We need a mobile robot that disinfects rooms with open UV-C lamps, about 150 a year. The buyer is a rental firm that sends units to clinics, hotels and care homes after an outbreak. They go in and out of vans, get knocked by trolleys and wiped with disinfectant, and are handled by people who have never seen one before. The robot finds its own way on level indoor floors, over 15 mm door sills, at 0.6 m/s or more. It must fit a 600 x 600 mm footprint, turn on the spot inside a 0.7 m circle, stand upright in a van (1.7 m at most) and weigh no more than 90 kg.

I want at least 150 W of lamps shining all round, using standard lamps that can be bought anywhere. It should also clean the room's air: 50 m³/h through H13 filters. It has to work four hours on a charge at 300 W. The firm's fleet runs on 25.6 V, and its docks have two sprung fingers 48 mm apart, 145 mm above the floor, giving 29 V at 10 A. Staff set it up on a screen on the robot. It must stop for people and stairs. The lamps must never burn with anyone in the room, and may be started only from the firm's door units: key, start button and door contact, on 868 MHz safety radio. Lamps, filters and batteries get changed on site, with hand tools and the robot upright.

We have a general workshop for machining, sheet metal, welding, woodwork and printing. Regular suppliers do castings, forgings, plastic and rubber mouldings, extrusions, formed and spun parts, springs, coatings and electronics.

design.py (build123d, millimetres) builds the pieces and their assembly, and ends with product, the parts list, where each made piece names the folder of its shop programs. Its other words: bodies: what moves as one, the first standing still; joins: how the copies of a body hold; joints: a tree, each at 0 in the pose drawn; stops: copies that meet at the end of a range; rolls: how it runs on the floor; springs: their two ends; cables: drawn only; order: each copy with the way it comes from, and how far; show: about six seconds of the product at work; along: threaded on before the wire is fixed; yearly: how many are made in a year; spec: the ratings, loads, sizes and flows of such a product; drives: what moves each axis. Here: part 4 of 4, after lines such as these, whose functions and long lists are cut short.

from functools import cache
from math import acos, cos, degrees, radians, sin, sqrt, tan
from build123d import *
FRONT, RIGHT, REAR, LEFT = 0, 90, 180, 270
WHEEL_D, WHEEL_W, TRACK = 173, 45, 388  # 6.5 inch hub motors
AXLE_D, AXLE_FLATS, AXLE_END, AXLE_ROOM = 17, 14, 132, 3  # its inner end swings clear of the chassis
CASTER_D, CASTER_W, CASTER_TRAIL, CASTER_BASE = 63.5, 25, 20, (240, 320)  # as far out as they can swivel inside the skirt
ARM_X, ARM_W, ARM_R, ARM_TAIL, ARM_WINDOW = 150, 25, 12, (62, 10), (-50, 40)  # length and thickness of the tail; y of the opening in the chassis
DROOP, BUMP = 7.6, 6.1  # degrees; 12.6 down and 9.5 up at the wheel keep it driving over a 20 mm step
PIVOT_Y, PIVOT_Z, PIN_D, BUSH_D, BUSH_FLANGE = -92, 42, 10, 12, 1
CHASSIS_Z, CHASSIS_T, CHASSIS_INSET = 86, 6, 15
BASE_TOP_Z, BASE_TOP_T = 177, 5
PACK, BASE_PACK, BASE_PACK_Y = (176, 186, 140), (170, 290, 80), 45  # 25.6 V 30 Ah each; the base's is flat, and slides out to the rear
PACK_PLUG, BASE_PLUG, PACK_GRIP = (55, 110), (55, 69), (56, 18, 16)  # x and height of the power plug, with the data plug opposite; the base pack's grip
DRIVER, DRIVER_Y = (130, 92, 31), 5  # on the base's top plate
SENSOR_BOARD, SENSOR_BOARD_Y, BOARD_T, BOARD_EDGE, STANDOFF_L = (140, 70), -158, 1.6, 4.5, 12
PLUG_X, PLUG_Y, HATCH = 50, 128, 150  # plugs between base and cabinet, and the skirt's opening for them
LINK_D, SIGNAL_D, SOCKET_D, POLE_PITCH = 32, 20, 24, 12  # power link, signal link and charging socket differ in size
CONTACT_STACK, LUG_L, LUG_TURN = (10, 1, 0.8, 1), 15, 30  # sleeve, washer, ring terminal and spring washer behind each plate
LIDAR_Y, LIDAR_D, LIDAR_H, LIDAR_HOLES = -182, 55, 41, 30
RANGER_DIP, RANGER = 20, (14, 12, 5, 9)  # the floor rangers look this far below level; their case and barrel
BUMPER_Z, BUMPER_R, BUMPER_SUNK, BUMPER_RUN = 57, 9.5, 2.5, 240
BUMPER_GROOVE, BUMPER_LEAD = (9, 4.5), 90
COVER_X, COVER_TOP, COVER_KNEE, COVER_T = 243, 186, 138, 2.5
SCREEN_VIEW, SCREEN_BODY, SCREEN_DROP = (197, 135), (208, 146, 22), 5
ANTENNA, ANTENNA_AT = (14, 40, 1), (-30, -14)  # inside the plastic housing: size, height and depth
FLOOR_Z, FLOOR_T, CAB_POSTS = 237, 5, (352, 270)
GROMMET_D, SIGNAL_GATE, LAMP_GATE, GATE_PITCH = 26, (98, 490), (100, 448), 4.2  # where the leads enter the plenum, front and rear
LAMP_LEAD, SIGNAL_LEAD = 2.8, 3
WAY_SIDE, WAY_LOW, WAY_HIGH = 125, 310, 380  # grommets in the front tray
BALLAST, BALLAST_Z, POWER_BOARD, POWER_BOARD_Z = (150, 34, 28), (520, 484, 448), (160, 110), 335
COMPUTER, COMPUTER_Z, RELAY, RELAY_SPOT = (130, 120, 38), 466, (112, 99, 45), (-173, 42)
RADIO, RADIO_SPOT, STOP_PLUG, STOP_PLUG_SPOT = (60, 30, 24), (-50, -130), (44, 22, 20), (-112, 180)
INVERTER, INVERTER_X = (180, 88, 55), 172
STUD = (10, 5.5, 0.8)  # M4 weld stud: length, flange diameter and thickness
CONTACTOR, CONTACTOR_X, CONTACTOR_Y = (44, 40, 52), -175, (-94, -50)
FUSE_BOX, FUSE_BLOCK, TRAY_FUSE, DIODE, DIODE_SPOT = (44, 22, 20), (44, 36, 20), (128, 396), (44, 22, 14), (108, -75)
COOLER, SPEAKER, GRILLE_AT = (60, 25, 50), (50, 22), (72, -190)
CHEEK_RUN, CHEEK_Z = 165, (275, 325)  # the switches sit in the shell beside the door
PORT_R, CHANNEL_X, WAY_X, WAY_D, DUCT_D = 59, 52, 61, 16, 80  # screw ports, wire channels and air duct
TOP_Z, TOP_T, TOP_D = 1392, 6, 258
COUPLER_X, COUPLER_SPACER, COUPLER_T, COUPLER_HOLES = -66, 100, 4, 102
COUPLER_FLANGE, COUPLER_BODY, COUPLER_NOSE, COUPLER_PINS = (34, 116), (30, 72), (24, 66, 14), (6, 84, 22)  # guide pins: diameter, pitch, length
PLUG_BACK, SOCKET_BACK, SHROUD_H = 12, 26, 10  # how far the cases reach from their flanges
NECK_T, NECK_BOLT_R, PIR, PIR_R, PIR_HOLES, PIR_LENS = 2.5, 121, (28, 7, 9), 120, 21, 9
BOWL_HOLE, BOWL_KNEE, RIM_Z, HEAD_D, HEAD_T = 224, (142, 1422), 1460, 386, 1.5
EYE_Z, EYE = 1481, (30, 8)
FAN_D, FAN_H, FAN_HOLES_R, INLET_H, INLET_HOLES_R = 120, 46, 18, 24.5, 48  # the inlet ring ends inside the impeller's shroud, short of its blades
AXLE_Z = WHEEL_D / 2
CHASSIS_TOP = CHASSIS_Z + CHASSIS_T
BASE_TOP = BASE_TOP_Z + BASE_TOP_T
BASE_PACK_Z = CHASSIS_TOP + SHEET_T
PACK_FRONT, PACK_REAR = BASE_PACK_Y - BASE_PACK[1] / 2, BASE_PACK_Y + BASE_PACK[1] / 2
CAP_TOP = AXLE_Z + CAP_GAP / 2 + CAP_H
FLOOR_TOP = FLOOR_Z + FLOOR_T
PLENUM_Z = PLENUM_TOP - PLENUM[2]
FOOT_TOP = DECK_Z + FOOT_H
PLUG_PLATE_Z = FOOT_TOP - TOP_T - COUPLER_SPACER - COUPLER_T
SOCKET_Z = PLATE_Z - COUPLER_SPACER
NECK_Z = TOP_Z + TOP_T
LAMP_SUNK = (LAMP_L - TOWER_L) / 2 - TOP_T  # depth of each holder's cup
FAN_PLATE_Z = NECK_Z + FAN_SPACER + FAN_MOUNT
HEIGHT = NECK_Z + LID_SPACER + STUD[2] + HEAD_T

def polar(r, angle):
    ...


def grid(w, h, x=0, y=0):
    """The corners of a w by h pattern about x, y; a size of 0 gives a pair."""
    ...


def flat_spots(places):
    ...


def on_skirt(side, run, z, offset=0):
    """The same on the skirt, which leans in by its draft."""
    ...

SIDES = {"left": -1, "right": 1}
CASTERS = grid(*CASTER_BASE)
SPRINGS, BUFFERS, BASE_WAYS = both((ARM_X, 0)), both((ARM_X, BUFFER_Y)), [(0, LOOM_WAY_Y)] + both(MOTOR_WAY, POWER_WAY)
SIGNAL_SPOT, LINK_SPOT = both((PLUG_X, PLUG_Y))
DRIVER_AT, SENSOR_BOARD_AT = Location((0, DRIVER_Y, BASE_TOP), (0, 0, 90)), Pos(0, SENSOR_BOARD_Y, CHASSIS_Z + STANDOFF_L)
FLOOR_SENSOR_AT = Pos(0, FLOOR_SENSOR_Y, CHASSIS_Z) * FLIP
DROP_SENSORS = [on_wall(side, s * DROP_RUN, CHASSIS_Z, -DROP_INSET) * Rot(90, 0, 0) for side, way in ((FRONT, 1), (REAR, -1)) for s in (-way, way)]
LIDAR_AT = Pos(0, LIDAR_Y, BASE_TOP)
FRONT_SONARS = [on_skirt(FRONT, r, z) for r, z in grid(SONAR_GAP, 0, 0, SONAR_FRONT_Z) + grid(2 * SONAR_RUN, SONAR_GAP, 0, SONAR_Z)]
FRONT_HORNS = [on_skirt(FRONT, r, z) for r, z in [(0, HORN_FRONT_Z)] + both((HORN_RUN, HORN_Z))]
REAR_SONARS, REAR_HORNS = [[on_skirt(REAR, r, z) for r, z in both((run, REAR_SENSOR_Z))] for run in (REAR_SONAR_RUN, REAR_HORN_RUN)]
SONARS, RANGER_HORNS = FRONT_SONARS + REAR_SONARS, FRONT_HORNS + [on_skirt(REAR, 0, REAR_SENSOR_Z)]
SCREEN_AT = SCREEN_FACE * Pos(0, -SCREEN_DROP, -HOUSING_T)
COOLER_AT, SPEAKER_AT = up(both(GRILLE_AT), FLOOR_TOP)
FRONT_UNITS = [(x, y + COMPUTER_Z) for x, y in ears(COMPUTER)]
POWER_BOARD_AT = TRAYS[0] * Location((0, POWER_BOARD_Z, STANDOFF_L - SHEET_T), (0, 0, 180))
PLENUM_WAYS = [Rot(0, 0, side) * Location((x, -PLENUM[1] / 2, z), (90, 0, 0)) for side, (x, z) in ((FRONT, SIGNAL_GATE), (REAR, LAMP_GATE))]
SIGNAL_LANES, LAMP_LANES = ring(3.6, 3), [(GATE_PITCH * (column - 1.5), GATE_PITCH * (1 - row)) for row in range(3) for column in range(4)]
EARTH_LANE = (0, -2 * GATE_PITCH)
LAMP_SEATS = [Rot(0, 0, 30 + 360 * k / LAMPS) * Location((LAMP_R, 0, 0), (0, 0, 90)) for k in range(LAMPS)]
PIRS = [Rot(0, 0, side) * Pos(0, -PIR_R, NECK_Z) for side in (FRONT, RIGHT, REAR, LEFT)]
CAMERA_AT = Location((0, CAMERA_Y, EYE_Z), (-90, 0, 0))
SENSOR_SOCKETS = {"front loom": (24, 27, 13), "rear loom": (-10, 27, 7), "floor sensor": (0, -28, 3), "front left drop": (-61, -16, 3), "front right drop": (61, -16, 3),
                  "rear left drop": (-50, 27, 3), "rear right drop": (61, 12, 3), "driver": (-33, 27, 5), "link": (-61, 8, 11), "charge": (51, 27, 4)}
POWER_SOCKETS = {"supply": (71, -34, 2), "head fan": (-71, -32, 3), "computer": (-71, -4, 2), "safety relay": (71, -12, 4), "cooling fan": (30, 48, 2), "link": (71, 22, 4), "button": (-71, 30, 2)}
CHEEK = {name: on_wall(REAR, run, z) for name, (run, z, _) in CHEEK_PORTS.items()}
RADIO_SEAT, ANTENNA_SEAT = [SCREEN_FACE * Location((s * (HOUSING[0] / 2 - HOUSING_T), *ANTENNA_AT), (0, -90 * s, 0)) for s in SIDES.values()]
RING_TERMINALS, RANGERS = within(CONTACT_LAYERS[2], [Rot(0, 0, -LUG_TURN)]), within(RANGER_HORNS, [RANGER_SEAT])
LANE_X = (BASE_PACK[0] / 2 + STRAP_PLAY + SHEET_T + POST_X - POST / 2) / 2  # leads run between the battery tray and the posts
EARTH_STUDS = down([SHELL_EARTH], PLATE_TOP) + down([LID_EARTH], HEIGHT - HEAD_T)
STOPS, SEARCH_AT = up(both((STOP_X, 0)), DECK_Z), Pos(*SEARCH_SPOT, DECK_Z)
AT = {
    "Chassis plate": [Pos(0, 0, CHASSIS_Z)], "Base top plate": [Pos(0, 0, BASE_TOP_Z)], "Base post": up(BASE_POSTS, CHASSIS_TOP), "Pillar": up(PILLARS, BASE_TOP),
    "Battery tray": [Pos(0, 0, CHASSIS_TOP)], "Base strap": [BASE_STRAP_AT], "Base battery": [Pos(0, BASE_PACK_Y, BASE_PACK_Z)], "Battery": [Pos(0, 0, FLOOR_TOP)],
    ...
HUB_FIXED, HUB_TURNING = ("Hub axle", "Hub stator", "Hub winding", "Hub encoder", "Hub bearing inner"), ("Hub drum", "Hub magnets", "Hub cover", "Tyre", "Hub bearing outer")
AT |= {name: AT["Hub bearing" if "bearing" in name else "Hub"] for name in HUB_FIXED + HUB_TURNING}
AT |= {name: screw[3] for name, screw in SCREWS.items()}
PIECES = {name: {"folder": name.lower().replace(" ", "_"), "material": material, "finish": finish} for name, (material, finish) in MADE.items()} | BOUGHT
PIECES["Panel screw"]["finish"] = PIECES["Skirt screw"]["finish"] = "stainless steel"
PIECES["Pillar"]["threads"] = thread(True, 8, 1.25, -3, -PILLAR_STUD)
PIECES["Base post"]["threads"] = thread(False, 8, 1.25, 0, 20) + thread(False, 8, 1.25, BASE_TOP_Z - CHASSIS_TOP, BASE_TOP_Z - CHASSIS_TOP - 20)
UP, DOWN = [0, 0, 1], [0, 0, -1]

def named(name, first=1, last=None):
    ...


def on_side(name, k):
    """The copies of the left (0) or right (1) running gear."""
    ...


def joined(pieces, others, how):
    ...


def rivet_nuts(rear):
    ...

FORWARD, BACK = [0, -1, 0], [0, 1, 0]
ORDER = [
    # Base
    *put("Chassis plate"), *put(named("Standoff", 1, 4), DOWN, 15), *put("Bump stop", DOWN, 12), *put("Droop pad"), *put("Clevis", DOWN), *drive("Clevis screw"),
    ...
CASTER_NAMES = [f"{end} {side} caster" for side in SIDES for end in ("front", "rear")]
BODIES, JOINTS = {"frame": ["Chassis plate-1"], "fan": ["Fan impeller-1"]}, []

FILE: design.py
for k, (side, s) in enumerate(SIDES.items()):
    BODIES[f"{side} arm"] = [copy for name in ("Swing arm", "Axle cap", "Pivot bush", "Cap screw", *HUB_FIXED) for copy in on_side(name, k)] + [f"Spring seat screw-{k + 1}"]
    BODIES[f"{side} wheel"] = [copy for name in HUB_TURNING for copy in on_side(name, k)]
    JOINTS += [{"name": f"{side} suspension", "type": "hinge", "on": "frame", "moves": f"{side} arm", "at": [s * ARM_X, PIVOT_Y, PIVOT_Z], "axis": [1, 0, 0], "range": [-DROOP, BUMP]},
               {"name": f"{side} wheel", "type": "hinge", "on": f"{side} arm", "moves": f"{side} wheel", "at": [s * TRACK / 2, 0, AXLE_Z], "axis": [1, 0, 0]}]
for k, (name, (x, y)) in enumerate(zip(CASTER_NAMES, CASTERS), 1):
    BODIES |= {f"{name} fork": [f"Caster fork-{k}"], f"{name} wheel": [f"Caster wheel-{k}"]}
    JOINTS += [{"name": f"{name} swivel", "type": "hinge", "on": "frame", "moves": f"{name} fork", "at": [x, y, CHASSIS_Z - 12], "axis": UP},
               {"name": f"{name} wheel", "type": "hinge", "on": f"{name} fork", "moves": f"{name} wheel", "at": [x, y - CASTER_TRAIL, CASTER_D / 2], "axis": [1, 0, 0]}]
JOINTS.append({"name": "fan", "type": "hinge", "on": "frame", "moves": "fan", "at": [0, 0, FAN_PLATE_Z - 28], "axis": DOWN})  # clockwise from above: the blades trail

SWIVELS = [f"{name} swivel" for name in CASTER_NAMES]

# Wiring
# The looms are tied every 100 mm, and each lead ends in a keyed plug or a ring terminal; these aren't drawn
BEND = 3.5  # radius of each bend, in cable diameters
RED, JET, EARTH_GREEN, LAMP_WHITE = "red rubber", "black rubber", "green rubber", "white plastic"
PACK_FACE, PACK_UP, PLUG_LOW, PLUG_HIGH = PACK[1] / 2 + 8, FLOOR_TOP + PACK_PLUG[1], FLOOR_TOP - 24, FLOOR_TOP + 18
HOLDER_LOW, HOLDER_HIGH = FOOT_TOP - TOP_T - LAMP_SUNK - 14, NECK_Z + LAMP_SUNK + 14
LOOM_PITCH, FRONT_LOOM_Z, REAR_LOOM_Z, DROP_LEAD_Z, TOP_LEAD_Z = 2.2, 153, 188, 120, 200
FRONT_LOOP = [(-30, -206), (-30, -168), (-135, -168), (-135, -131)]  # service loops: each skirt half stands 200 off while its plug goes in
REAR_LOOP = [(80, 180), (80, 158), (-88, 158), (-88, -62)]
CONTACT_LOOP = [(-85, 208), (-150, 182), (-188, 130), (-165, 108), (-146, 156)]
POLES = dict(zip(("minus", "charge", "drive", "pack"), grid(POLE_PITCH, POLE_PITCH, *LINK_SPOT)))  # of the power link
CASES = {"Main fuse": FUSE_BOX, "Fuse block": FUSE_BLOCK, "Charge diode": DIODE, "Contactor": CONTACTOR, "Inverter": INVERTER,
         "Safety relay": RELAY, "Radio receiver": RADIO, "Stop plug": STOP_PLUG, "Computer": COMPUTER, "Ballast": BALLAST}


def cable(d, *points, finish=JET, on=()):
    """Straight runs between corners that are bent round; on names the bodies that carry its first points."""
    points = [Vector(p) for p in points]
    ways = [(b - a).normalized() for a, b in zip(points, points[1:])]
    through = [(points[0], ways[0])]
    for corner, into, out in zip(points[1:], ways, ways[1:]):
        half = radians(into.get_angle(out)) / 2
        back, bulge = BEND * d * tan(half), BEND * d * (1 / cos(half) - 1)
        through += [(corner - into * back, into), (corner + (out - into).normalized() * bulge, (into + out).normalized()), (corner + out * back, out)]
    through.append((points[-1], ways[-1]))
    bodies = [*on, *["frame"] * len(through)]
    return {"d": d, "finish": finish, "through": [[body, [round(v, 2) for v in at], [round(v, 4) for v in way]] for body, (at, way) in zip(bodies, through)]}


def lead(place, x, y, z, out):
    """A terminal of a placed piece, and the corner that stands out from it along the piece's z."""
    return [(place * Pos(x, y, z + k)).position for k in (0, out)]


def terminals(name, copy=0):
    """The terminals of a cased unit, by the block at one end (-1 or 1) and the place along it."""
    size = CASES[name]
    return lambda end, along, out: lead(AT[name][copy], end * (size[0] / 2 - 10), along, size[2], out)


def driver(end, along, out):
    """Under the skirt's top the leads enter the driver's blocks from their outer faces."""
    return [(DRIVER_AT * Pos(end * (DRIVER[0] / 2 - 3 + k), -along, DRIVER[2] - 3)).position for k in (0, out)]


def pole(name, z):
    """From that height into a pole of the power link, from below or above."""
    return level(z, POLES[name]) + level(PLUG_LOW if z < FLOOR_Z else PLUG_HIGH, POLES[name])


def rising(way, dx, dy, low, high):
    """Up through a grommet of the base's top plate."""
    return [(way[0] + dx, way[1] + dy, z) for z in (low, high)]


def plug_pin(x, y, z):
    """From that height down into the tower's plug."""
    return [(COUPLER_X + x, y, z), (COUPLER_X + x, y, PLUG_PLATE_Z + PLUG_BACK)]


def sensor_socket(name, z, pin=0):
    """From that height down into the socket."""
    x, y, _ = SENSOR_SOCKETS[name]
    return lead(SENSOR_BOARD_AT, x + pin, y, BOARD_T, z - SENSOR_BOARD_AT.position.Z - BOARD_T)[::-1]


def power_socket(name, out, pin=0):
    x, y, _ = POWER_SOCKETS[name]
    return lead(POWER_BOARD_AT, x, y + pin, BOARD_T, out)


def level(z, *spots):
    return [(x, y, z) for x, y in spots]


def lane(side, k, *ys):
    """Points on one of the six lanes through the front tray's lower grommets."""
    dx, dz = polar(6.5, 60 * k)
    return [(side * (WAY_SIDE + dx), y, WAY_LOW + dz) for y in ys]


def into_head(side, lane_x, lane_y, y, z, over=13):
    """Up a channel of the column, out between the lamp holders and up to a height in the head."""
    return [(side * WAY_X + lane_x, lane_y, NECK_Z + over), (side * 104, y, NECK_Z + over), (side * 104, y, z)]


base_fuse, base_diode = terminals("Main fuse"), terminals("Charge diode")
pack_fuse, fuse_block, socket_diode = terminals("Main fuse", 1), terminals("Fuse block"), terminals("Charge diode", 1)
lamp_contactor, drive_contactor = terminals("Contactor"), terminals("Contactor", 1)
inverter, relay, computer = terminals("Inverter"), terminals("Safety relay"), terminals("Computer")
radio, stop_plug = terminals("Radio receiver"), terminals("Stop plug")
ballasts = [terminals("Ballast", k) for k in range(len(BALLAST_Z))]


def base_power_cables():
    """The pack's leads leave its plug sideways; with the plug drawn, nothing lies in its way to the rear."""
    left, right = BASE_WAYS[3:]
    x, y, z, high = BASE_PLUG[0] + 20, PACK_REAR + 4, BASE_PACK_Z + BASE_PLUG[1], BASE_TOP + DRIVER[2] - 3
    yield cable(5, *level(z - 4, (x, y), (98, y)), *base_fuse(1, 0, z - 4 - CHASSIS_TOP - FUSE_BOX[2])[::-1], finish=RED)
    yield cable(5, *base_fuse(-1, -5, TOP_LEAD_Z - CHASSIS_TOP - FUSE_BOX[2]), *pole("pack", TOP_LEAD_Z), finish=RED)
    yield cable(5, *level(z + 3, (x, y), (92, y)), *rising(right, -4, -6, z - 6, high), (84, 112, high), *driver(1, 10, 30)[::-1])
    yield cable(5, *pole("drive", TOP_LEAD_Z)[::-1], (34, 100, TOP_LEAD_Z), *driver(1, 26, 14)[::-1], finish=RED)
    yield cable(5, *pole("minus", TOP_LEAD_Z - 2)[::-1], (6, 110, TOP_LEAD_Z - 2), *driver(1, 2, 24)[::-1])
    for k, (lug, along, finish) in enumerate(zip(RING_TERMINALS, (-5, 5), (RED, JET))):
        start, turn = [(lug * Pos(LUG_L + out, 0, 2.6)).position for out in (0, 24 - 12 * k)]
        yield cable(3, start, turn, *level(turn.Z, *CONTACT_LOOP), *base_diode(1, along, turn.Z - CHASSIS_TOP - DIODE[2])[::-1], finish=finish)
    yield cable(5, *base_diode(-1, -5, TOP_LEAD_Z + 6 - CHASSIS_TOP - DIODE[2]), (-60, 152, TOP_LEAD_Z + 6), (15, 146, TOP_LEAD_Z), *pole("charge", TOP_LEAD_Z), finish=RED)
    yield cable(5, *base_diode(-1, 5, high + 4 - CHASSIS_TOP - DIODE[2]), (-88, 122, high + 4), (-72, 96, high), *driver(1, -6, 27)[::-1])
    for (side, s), way in zip(SIDES.items(), BASE_WAYS[1:]):
        yield cable(6, (s * (TRACK / 2 - 8), 0, AXLE_Z), (s * (AXLE_END - 23), 0, AXLE_Z), (s * (AXLE_END - 23), 0, 148), *rising(way, 0, 0, 148, high), (s * 38, way[1], high), on=[f"{side} arm"] * 4)


def base_signal_cables():
    front, left = BASE_WAYS[0], BASE_WAYS[3]
    sonars, receivers = [lead(at, 0, 0, -12, -10) for at in SONARS], [lead(at, 0, 0, -13, -10) for at in REAR_HORNS]
    floors = [lead(at, 0, 0, -RANGER[2] - RANGER[3], -8) for at in RANGERS]
    bumper = lead(on_skirt(FRONT, BUMPER_LEAD, BUMPER_Z), 0, 0, BUMPER_GROOVE[1] - 1.5, -13.5)
    for k, (start, inside) in enumerate([*sonars[:2], floors[0], bumper, *sonars[2:len(FRONT_SONARS)], *floors[1:len(FRONT_HORNS)]]):
        z, s = FRONT_LOOM_Z + k * LOOM_PITCH, 1 if inside.X > 0 else -1
        way = [(inside.X, inside.Y)] if k < 4 else [(s * 145, -182), (s * 90, -204)]
        yield cable(2, start, inside, *level(z, *way, *FRONT_LOOP), *sensor_socket("front loom", z, 3 * (k - 4.5)))
    for k, (start, inside) in enumerate(sonars[len(FRONT_SONARS):] + receivers + floors[len(FRONT_HORNS):]):
        x, z = 2.4 * (k - 2), REAR_LOOM_Z + k * LOOM_PITCH
        yield cable(2, start, inside, *level(z, *REAR_LOOP), *rising(front, x, 7, z, 140), *sensor_socket("rear loom", DROP_LEAD_Z, x))
    for at, name in zip([FLOOR_SENSOR_AT, *DROP_SENSORS], ("floor sensor", "front left drop", "front right drop", "rear left drop", "rear right drop")):
        start, above = lead(at, 0, 0, 0, CHASSIS_Z - DROP_LEAD_Z)
        s = 1 if start.X > 0 else -1
        way = [(s * 140, 120), (s * 140, 72), (s * LANE_X, 72), (s * LANE_X, -124)] * (start.Y > 0)
        yield cable(2.5, start, above, *level(DROP_LEAD_Z, *way), *sensor_socket(name, DROP_LEAD_Z))
    z = TOP_LEAD_Z
    yield cable(3, *sensor_socket("driver", 126)[::-1], *rising(front, 8, 3, 150, z + 10), *driver(-1, 8, 20)[::-1])
    yield cable(5, *sensor_socket("link", 134)[::-1], *rising(front, -4, -5, 141, z), *level(z, (-54, -70), (-54, 85), (3 - PLUG_X, PLUG_Y - 3)), (3 - PLUG_X, PLUG_Y - 3, PLUG_LOW))
    yield cable(4, LIDAR_AT.position, (0, LIDAR_Y, 147), *rising(front, 3, -6, 147, z + 6), (-60, -70, z + 6), *level(z, (-61, 20), (-61, 85), (-3 - PLUG_X, PLUG_Y + 3)), (-3 - PLUG_X, PLUG_Y + 3, PLUG_LOW))
    data = BASE_PACK_Z + BASE_PLUG[1]
    yield cable(3, *sensor_socket("charge", 126, -2)[::-1], *rising(front, 2, 0, 150, z + 11), (-68, -68, z + 11), *level(z, (-70, 20), (-70, 110)), *rising(left, 4, -7, z, data - 4),
                *level(data, (-100, 156), (-90, PACK_REAR + 4), (-BASE_PLUG[0] - 8, PACK_REAR + 4)))
    yield cable(2, *sensor_socket("charge", 134, 3)[::-1], *rising(front, 8, -3, 152, z + 15), (-75, -66, z + 15), *level(z, (-77, 20), (-77, 106)), *level(z + 6, (-96, 120), (-128, 124)),
                *base_diode(-1, 0, z + 6 - CHASSIS_TOP - DIODE[2])[::-1])


def power_cables():
    """Leads that cross the cabinet pass in front of the pack, or over the rear tray's arch."""
    isolator, top, low = CHEEK["Isolator"], PACK_UP + 5, PACK_UP - 5
    yield cable(5, *level(top, (71, PACK_FACE), (71, 124), (116, 140), (116, 194)), *pack_fuse(1, 0, 22)[::-1], finish=RED)
    yield cable(5, *pack_fuse(-1, 6, 26), *level(420, (100, 209), (-100, 209)), (-100, 209, CHEEK_Z[1]), (isolator * Pos(-9, 0, -27)).position, finish=RED)
    yield cable(5, *pole("pack", 285)[::-1], *level(285, (104, PLUG_Y + 6), (104, 216)), *level(414, (104, 216), (-96, 216)), (-96, 216, CHEEK_Z[1]), (isolator * Pos(-9, 0, -19)).position, finish=RED)
    yield cable(5, *pole("charge", 308)[::-1], *level(308, (102, PLUG_Y + 6), (102, 60)), *socket_diode(-1, 4.5, 52)[::-1], finish=RED)
    yield cable(5, *socket_diode(-1, 0, 116), *level(372, (90, -118), (-108, -118), (-108, 80)), *level(354, (-140, 120), (-140, 160)), (-140, 160, TRAY_FUSE[1] - FUSE_BLOCK[1] / 2), finish=RED)
    yield cable(5, (POLES["minus"][0], PACK_FACE, low), *pole("minus", low))
    yield cable(5, *level(low, (60, PACK_FACE), (60, 120), (100, 120), (100, 40)), *inverter(-1, 12, 50)[::-1])
    yield cable(5, *socket_diode(-1, -4.5, 68), *inverter(-1, 20, 27)[::-1])
    for pin, finish in ((4, RED), (-4, JET)):
        yield cable(3, *lead(CHEEK["Charge socket"], pin, 0, -26, -16), (108 - pin, 140, CHEEK_Z[0]), *socket_diode(1, pin, 19)[::-1], finish=finish)
    yield cable(5, *[(isolator * Pos(0, y, -24)).position for y in (9, 28)], *fuse_block(1, 0, 24)[::-1], finish=RED)
    yield cable(5, *fuse_block(-1, -10, 19), *level(350, (-116, 191), (-116, 60)), *drive_contactor(1, -9, 56)[::-1], finish=RED)
    yield cable(5, *drive_contactor(-1, 0, 42), *level(336, (-140, -104), (95, -104)), (95, PLUG_Y - 6, 300), *pole("drive", 300), finish=RED)
    yield cable(5, *fuse_block(-1, 0, 25), *level(344, (-116, 197), (-116, -110), (140, -110)), *inverter(-1, -12, 47)[::-1], finish=RED)
    yield cable(3, *fuse_block(-1, 10, 31), *level(338, (-116, 203), (-116, 0)), *lane(-1, 2, -90, -180), *power_socket("supply", 16.4, -2)[::-1], finish=RED)
    yield cable(3, *inverter(-1, 4, 31), *level(328, (140, -114), (-100, -124)), *lane(-1, 1, -128, -186), *power_socket("supply", 22.4, 2)[::-1])
    yield cable(4.5, *inverter(1, 0, 59), *level(356, (135, -104), (-125, -104)), *lamp_contactor(1, -9, 62)[::-1])
    yield cable(4.5, *lamp_contactor(-1, 0, 70), *level(364, (-140, -112), (122, -112), (122, 100)), *level(325, (97, 145), (97, 200)), (97, 200, BALLAST_Z[2] - 8), *ballasts[2](-1, -8, 20)[::-1])
    for upper, lower in zip(ballasts, ballasts[1:]):
        yield cable(4.5, *upper(-1, -2, 20), *lower(-1, 2, 20)[::-1])


def earth_cables():
    floor, tray, socket, cover, tower, foot, head = [lambda out, turn=0, at=at: lead(at, *polar(1.8, turn), 2, out) for at in AT["Earth screw"]]
    shell, lid = [lead(at, 0, 0, STUD[0], 13) for at in EARTH_STUDS]
    outside, inside = [(PLENUM_WAYS[1] * Pos(*EARTH_LANE, z)).position for z in (58, -85)]
    yield cable(LAMP_LEAD, *socket(18.5), outside, inside, (COUPLER_X - COUPLER_BODY[0] / 2, inside.Y, inside.Z), finish=EARTH_GREEN)
    for run in (inverter(1, -18, 20) + floor(73, 300)[::-1], floor(13, 180) + level(257, (145, 108), (120, 168)) + [(112, 168, 290), (112, 168, 335), (102, 168, 365)] + tray(14)[::-1],
                floor(110, 60) + tower(60)[::-1], cover(38) + [(0, 192, 470), (30, 205, 510)] + shell[::-1], foot(62, 180) + [(-20, -10, 512)] + plug_pin(11, -8, 512),
                foot(25) + level(FOOT_TOP - 33, (70, -17), (WAY_X, 0)) + [(WAY_X, 0, NECK_Z + 14)] + head(12)[::-1],
                head(12, 180) + [(30, -100, NECK_Z + 14)] + level(NECK_Z + 45, (30, -100), (80, -130), (130, -80)) + [(108, -62, NECK_Z + 64)] + lid[::-1]):
        yield cable(3, *run, finish=EARTH_GREEN)

def control_cables():
    yield cable(4, *power_socket("computer", 45), *computer(1, -36, 18.6)[::-1])
    yield cable(3, *power_socket("cooling fan", 26.4), *lead(COOLER_AT, 0, 0, COOLER[1] - 1, 21)[::-1])
    yield cable(3, *power_socket("button", 16), *lane(1, 3, -180, 150), *lead(CHEEK["Power button"], 0, 0, -28, -12)[::-1])
    yield cable(4, *power_socket("safety relay", 29), *lane(-1, 0, -193, -50), *relay(-1, -36, 23)[::-1])
    yield cable(3, *computer(-1, -46, 11), *lane(-1, 5, -201, -45), *relay(-1, -28, 17)[::-1])
    yield cable(4, *power_socket("link", 16), *lane(-1, 3, -180, 60), *level(292, (-110, PLUG_Y - 5), (-PLUG_X, PLUG_Y - 5)), (-PLUG_X, PLUG_Y - 5, PLUG_HIGH))
    yield cable(4, *computer(-1, -34, 18), *lane(-1, 4, -208, 60), *level(285, (-116, PLUG_Y), (-PLUG_X - 3, PLUG_Y)), (-PLUG_X - 3, PLUG_Y, PLUG_HIGH))
    yield cable(4, *relay(1, -34, 16), (-120, PLUG_Y + 6, 300), (-PLUG_X, PLUG_Y + 6, 300), (-PLUG_X, PLUG_Y + 6, PLUG_HIGH))
    yield cable(3, *relay(1, -20, 22), (-140, 150, 305), *lead(CHEEK["Reset button"], 0, 0, -28, -14)[::-1])
    yield cable(3, *lead(SEARCH_AT, 0, 0, -28, -14), (-205, -147, 500), *relay(-1, 36, 43)[::-1])
    yield cable(3, *relay(-1, -10, 21), *drive_contactor(1, 11, 14)[::-1])
    yield cable(3, *relay(-1, 2, 29), *lamp_contactor(1, 11, 22)[::-1])
    yield cable(2.5, *relay(-1, -18, 41), *level(328, (-135, -99), (85, -99), (120, -108)), *inverter(-1, -4, 20)[::-1])
    yield cable(2, *socket_diode(-1, 8, 40), *level(296, (100, -103), (-98, -103), (-98, 16), (-150, 16)), *relay(-1, -23, 9)[::-1])
    yield cable(3, *lead(STOPS[0], 0, 0, -36, -14), *level(523, (-203, 145), (-170, 176)), (-170, 176, 362), (-135, 172, 345), *stop_plug(1, 4, 30)[::-1])
    yield cable(3, *lead(STOPS[1], 0, 0, -36, -14), (205, 110, 523), *level(556, (200, 150), (168, 182), (-166, 182)), (-166, 182, 358), (-130, 178, 340), *stop_plug(1, -4, 26)[::-1])
    yield cable(4, *stop_plug(-1, 0, 52), (-142, 150, 314), *relay(1, -8, 27)[::-1])
    yield cable(3, *radio(-1, 0, 34), *level(300, (-108, -100), (-108, -50), (-150, -28)), *relay(-1, 26, 13)[::-1])
    yield cable(1.4, *radio(1, 0, 110), *level(WAY_HIGH - 4, (-WAY_SIDE, -130), (-WAY_SIDE, -195)), (-100, -214, 370), *level(350, (-100, -214), (-100, -234)),
                *lead(RADIO_SEAT, 0, -12, ANTENNA[2], 8)[::-1])
    yield cable(3, *level(PACK_UP, (-PACK_PLUG[0], PACK_FACE), (-PACK_PLUG[0], 116), (-101, 116)), (-101, 0, WAY_HIGH + 4), *level(WAY_HIGH + 4, (-WAY_SIDE, -125), (-WAY_SIDE, -203)), *computer(-1, 10, 13)[::-1])
    yield cable(3, *computer(1, -46, 11), *lane(1, 0, -201, 100), *level(316, (104, 145), (104, 192)), (95, 192, BALLAST_Z[2] - 2), *ballasts[2](-1, -2, 12)[::-1])
    yield cable(2.5, *computer(1, -24, 26), (SPEAKER_AT.position.X, -216, 330), *lead(SPEAKER_AT, 0, 0, SPEAKER[1], 20)[::-1])
    yield cable(5, *computer(-1, -10, 25), *level(340, (-55, -215), (40, -215)), *lead(SCREEN_AT, 40, 0, -SCREEN_BODY[2], -19)[::-1])  # slack to set the front panel aside
    yield cable(1.4, *computer(1, 20, 14), (92, -204, 300), (100, -214, 300), *level(350, (100, -214), (100, -234)), *lead(ANTENNA_SEAT, 0, -12, ANTENNA[2], 8)[::-1])


def tower_cables():
    """Twelve twin fluoropolymer leads to the lamp holders; the head's signals and its earth lead take the other channel. All part at the tower's plug.
    The socket's leads are pushed through the membranes with bare crimp contacts, and clicked into it, before the plenum is screwed up."""
    signal_gate, lamp_gate = PLENUM_WAYS
    for k, (x, y) in enumerate(flat_spots(LAMP_SEATS)):
        for across, height in LAMP_LANES[2 * k:2 * k + 2]:
            outside, inside = [(lamp_gate * Pos(across, height, z)).position for z in (82 + across, -106 - 2 * across)]
            yield cable(LAMP_LEAD, *ballasts[k // 2](1, 1.5 * across, 18 + across), outside, inside, (COUPLER_X - COUPLER_BODY[0] / 2, inside.Y, inside.Z), finish=LAMP_WHITE)
        lane_x, lane_y = polar(3.6, 30 + 60 * k)
        side, order = (1 if y > 0 else -1), round(x / 70)
        yield cable(LAMP_LEAD, (lane_x - WAY_X, lane_y, PLUG_PLATE_Z + PLUG_BACK), *into_head(-1, lane_x, lane_y, side * (17 - 3.2 * order), FAN_PLATE_Z + 12, 14 + 3 * order),
                    (x, y, FAN_PLATE_Z + 12), (x, y, HOLDER_HIGH), finish=LAMP_WHITE)
        z = HOLDER_LOW - 18 - 4 * order
        yield cable(LAMP_LEAD, (x, y, HOLDER_LOW), *level(z, (x, y), *[(-12, side * 36)] * (order == 0)), *plug_pin(9 * order, side * 14, z), finish=LAMP_WHITE)

    def to_socket(k, out):
        outside, inside = [(signal_gate * Pos(*SIGNAL_LANES[k], depth)).position for depth in (out, -40)]
        y, z = -24 - 4 * k, SOCKET_Z - 16
        return [outside, inside, *level(z, (50, y), (COUPLER_X + COUPLER_BODY[0] / 2, y))]

    def riser(k, y, z):
        low = HOLDER_LOW - 8 + 4 * k
        return [*plug_pin(8, -24 - 4 * k, low)[::-1], (WAY_X + SIGNAL_LANES[k][0], SIGNAL_LANES[k][1], low), *into_head(1, *SIGNAL_LANES[k], y, z)]

    yield cable(SIGNAL_LEAD, *power_socket("head fan", 16), *to_socket(0, 64))
    yield cable(SIGNAL_LEAD, *relay(-1, 16, 108), *level(395, (-135, -112), (65, -133)), (65, -133, SIGNAL_GATE[1]), *to_socket(1, 17))
    yield cable(SIGNAL_LEAD, *computer(1, 36, 15), *to_socket(2, 89))
    yield cable(SIGNAL_LEAD, *riser(0, -13, FAN_PLATE_Z + 17), (0, 0, FAN_PLATE_Z + 17), (0, 0, FAN_PLATE_Z))
    yield cable(SIGNAL_LEAD, *riser(2, -19, RIM_Z - 8), *level(RIM_Z, (140, 50), (162, 30), (150, -60)), (15, -138, EYE_Z), *lead(CAMERA_AT, 0, 0, 6, 9)[::-1])  # slack to lift the lid
    low, half = NECK_Z + 7, PIR[0] / 2
    yield cable(SIGNAL_LEAD, *riser(1, 12, low)[:-2], (92, 14, NECK_Z + 13), (103, 8, low), (PIR_R - PIR[1] / 2, 6, low))
    for at in PIRS[1:]:
        yield cable(2.5, *[(at * Pos(x, y + PIR_R, low - NECK_Z)).position for x, y in [(half, -PIR_R), (half + 10, -PIR_R), *[polar(111, a) for a in (-66, -52, -38, -24)], (PIR_R, -half - 10), (PIR_R, -half)]])


# Supply rails
#   25.6 V bus: two common-port LiFePO4 packs, each behind its own protection board, 30 A fuse and pole of the isolator, and in parallel only after it; 6 mm2 throughout.
#     The power link (M32) carries minus, the base pack's plus, the dock's plus and the drives' plus. The signal link (M20) has 19 poles: the sensor board's 11, the scanner's 6 and a screen.
#     The dock's contacts and the charging socket, 29 V 10 A, each feed the bus through an ideal diode with a 15 A fuse; so they are dead outside, and either board can cut its pack off.
#   The fuse block guards three branches:
#     30 A, 6 mm2: drive contactor, power link, motor driver; 12 A rated, and 36 A peak for two seconds.
#     20 A, 6 mm2: inverter, 9 A. From it 230 V, 0.9 A, behind its RCD: both poles of the lamp contactor, then the three ballasts.
#     5 A, 1.5 mm2: power board. The power button turns its three converters on and off; each has a fuse in its output, and no two sockets are alike:
#       24 V, 2 A: safety relay, radio receiver, contactor coils, presence sensors and head fan. 12 V, 3 A: computer, screen and cooling fan. 5 V, 1 A: through the signal link to the sensor board.
#   Earth: leads bond inverter, cabinet floor, ballast tray, tower plate, shell and, through the tower's plug, foot ring, top plate and lid, each at a screw or stud with a serrated washer.
#     The leads of the shell and the tower's socket end on the ballast tray, behind the rear door. Column, guard rods, front panel and door are bonded by the masked seats of their screws,
#     and the bowl through its four sleeves.
# Loads and inputs
#   Hub motors: phases, encoder and temperature sensor in one 6 mm lead each, through the hollow axle to the driver; it holds them, and brakes them by shorting the phases when its supply is cut.
#     They have no other brake: the robot is for level floors, and parks on its dock.
#   Driver: RS-485, enable and full speed from the sensor board's socket "driver"; the same bus reaches the computer through the signal link, beside the scanner's USB lead.
#   Charge: each pack's gauge gives state of charge and current by RS-485, the base's on the driver's bus (socket "charge") and the cabinet's at the computer's second port.
#     The dock's diode tells the sensor board that the contacts are made. A cycle starts only with its own need and a fifth in hand; at a fifth the robot goes home.
#   Six sonars, three floor rangers and the bumper switch: socket "front loom". Two sonars, two docking receivers and a ranger: socket "rear loom". Floor sensor and four drop sensors: a socket each.
#   Lamps: two to a ballast, a twin lead to each holder; the upper six rise in the column's left channel. The ballasts report a dead lamp to the computer by DALI.
#   Head fan (electronics in the motor): socket "head fan", right channel; the sensor board sets its speed. Cooling fan: socket "cooling fan". Camera, screen, speaker and antenna: computer.
# Safety relay
#   Inputs: two stop buttons with two NC channels each; the bumper switch; the scanner's two fields; the sensor board's guard line; four presence sensors in a chain; the radio receiver;
#     the request for the lamps, through transistor Q1 of the power board; the mirror contacts of both contactors; the reset button; the search button; the signal of the charging socket's diode.
#   Outputs: drive contactor, and the driver's enable and full speed; lamp contactor and the inverter's enable; the head fan's 24 V; its state, to the computer.
#   Driving: the far field, 450 ahead of the screen housing, takes away full speed, and so does the sensor board if the middle pair of front sonars sees anything within it. The near field, 60 ahead of it, takes away the enable, and so does the guard line if a sonar is as near
#     or a ranger or drop sensor misses the floor; the driver then ramps down, and only backs off at 0.1 m/s. From 0.6 m/s it stops in 240 with 0.1 s of delay, and from 0.1 m/s in 15.
#     The rangers see an edge 380 or more before a caster reaches it. Stop buttons and bumper open the contactor a second later as well, until the reset button is pressed.
#     While a live lead is in the charging socket, the enable stays off.
#   Lamps: they are armed only from outside the room, by the key and start button of the door unit, with the door shut, and within a minute of a press on the search button, which counts for one arming. Like the dock, that unit belongs to the room and isn't drawn.
#     Armed, they burn on request once the enable has been off and the presence sensors quiet for 10 s. Those are muted only while it drives with its lamps out, and for 3 s after.
#     A presence while it stands, an opened door, a lost radio link, a stop button or the reset button disarms them, until they are started from outside again.
CABLES = [*base_power_cables(), *base_signal_cables(), *power_cables(), *earth_cables(), *control_cables(), *tower_cables()]
product = {
    "name": "UV-C disinfection robot",
    "yearly": 150,
    "pieces": PIECES,
    "bodies": BODIES,
    "joins": [
        *joined(named("Standoff"), ["Chassis plate-1", "Computer tray-1"], "press"), *joined(named("Pivot bush"), named("Swing arm"), "press"),
        *joined(named("Bracket nut"), named("Skirt bracket"), "press"), *joined(named("Plenum nut"), ["Plenum-1"], "press"), *joined(named("Shell nut"), ["Cabinet shell-1"], "press"),
        *joined(named("Tray nut", 1, len(FRONT_UNITS)), ["Computer tray-1"], "press"), *joined(named("Tray nut", len(FRONT_UNITS) + 1), ["Ballast tray-1"], "press"),
        *joined(named("Sonar", 1, len(FRONT_SONARS)), ["Front skirt-1"], "press"), *joined(named("Sonar", len(FRONT_SONARS) + 1), ["Rear skirt-1"], "press"),
        *joined(named("Cable bush"), ["Foot ring-1", "Top plate-1"], "press"),
        *joined(rivet_nuts(False), ["Front skirt-1"], "crimp"), *joined(rivet_nuts(True), ["Rear skirt-1"], "crimp"),
        *joined(named("Droop pad"), ["Chassis plate-1"], "glue"), *joined(named("Pack pad"), ["Base strap-1", "Pack strap-1"], "glue"),
        *joined(named("Pack guide"), ["Base top plate-1"], "glue"),  # self-adhesive
        *joined(["Antenna-1", "Radio antenna-1"], ["Screen housing-1"], "glue"), *joined(named("Deck side"), ["Cabinet top-1"], "glue"),  # transfer tape
        *joined(named("Ranger horn", 1, len(FRONT_HORNS)), ["Front skirt-1"], "glue"), *joined(named("Ranger horn", len(FRONT_HORNS) + 1) + named("Horn"), ["Rear skirt-1"], "glue"),
        *joined(named("Floor ranger"), named("Ranger horn"), "glue"), *joined(named("Dock receiver"), named("Horn"), "glue"), ["Camera mount-1", "Lid-1", "glue"],  # epoxy
        ["Bumper-1", "Front skirt-1", "glue"], ["Bumper switch-1", "Bumper-1", "glue"],  # thin acrylic tape, on primer
        ["Cabinet top-1", "Cabinet shell-1", "weld"],  # stitched inside
        ["Earth stud-1", "Cabinet top-1", "weld"], *joined(named("Lid stud"), ["Lid-1"], "weld"),  # capacitor-discharge studs, set before coating
    ],
    "joints": JOINTS,
    "stops": [{"joint": f"{side} suspension", "at": at, "between": [f"{a}-{k}", f"{b}-{k}"]} for k, side in enumerate(SIDES, 1)
              for at, a, b in ((BUMP, "Swing arm", "Bump stop"), (-DROOP, "Axle cap", "Droop pad"))],
    "springs": [{"copy": f"Spring-{k}", "from": [f"{side} arm", [s * ARM_X, 0, CAP_TOP]], "to": ["frame", [s * ARM_X, 0, BASE_TOP_Z]]} for k, (side, s) in enumerate(SIDES.items(), 1)],
    # The driver limits the wheels to 0.6 m/s and 0.5 m/s2, and to 0.1 m/s in reverse and within 450 of an obstacle; it stops them at 1 m/s2
    "drives": [*[{"joint": f"{side} wheel", "by": [f"Hub stator-{k}", f"Hub magnets-{k}"], "rated": 6, "peak": 18, "speed": 398} for k, side in enumerate(SIDES, 1)],
               {"joint": "fan", "by": ["Fan motor-1", "Fan impeller-1"], "rated": 0.04, "peak": 0.08, "speed": 21000}],
    "rolls": {"along": FORWARD, "wheels": [[f"{side} wheel", f"Tyre-{k}"] for k, side in enumerate(SIDES, 1)] + [[f"{name} wheel", f"Caster wheel-{k}"] for k, name in enumerate(CASTER_NAMES, 1)]},
    "cables": CABLES,
    "order": ORDER,
    # The lamps burn only while it stands
    "show": [{"light": False, "move": {"roll": 540, **dict.fromkeys(SWIVELS, 180)}, "seconds": 1.8}, {"light": True, "move": {"fan": 1800}, "seconds": 1.6, "steady": True},
             {"light": False, "move": {"roll": 1080}, "seconds": 1.8}, {"light": True, "move": {"fan": 3240}, "seconds": 1.3, "steady": True}],
    "spec": {"size": [2 * COVER_X, 509, HEIGHT], "volts": 25.6, "watts": 300, "run_hours": 4,
             "grams": 75000,
             # About 60 m3/h enters at the side vents, passes the filters and leaves by the head's slots; the flow named is its open part
             "flows": [{"of": "air", "in": [0, 0, PLENUM_Z + 40], "out": [0, 0, NECK_Z + INLET_H / 2], "bore": 70}]},
}
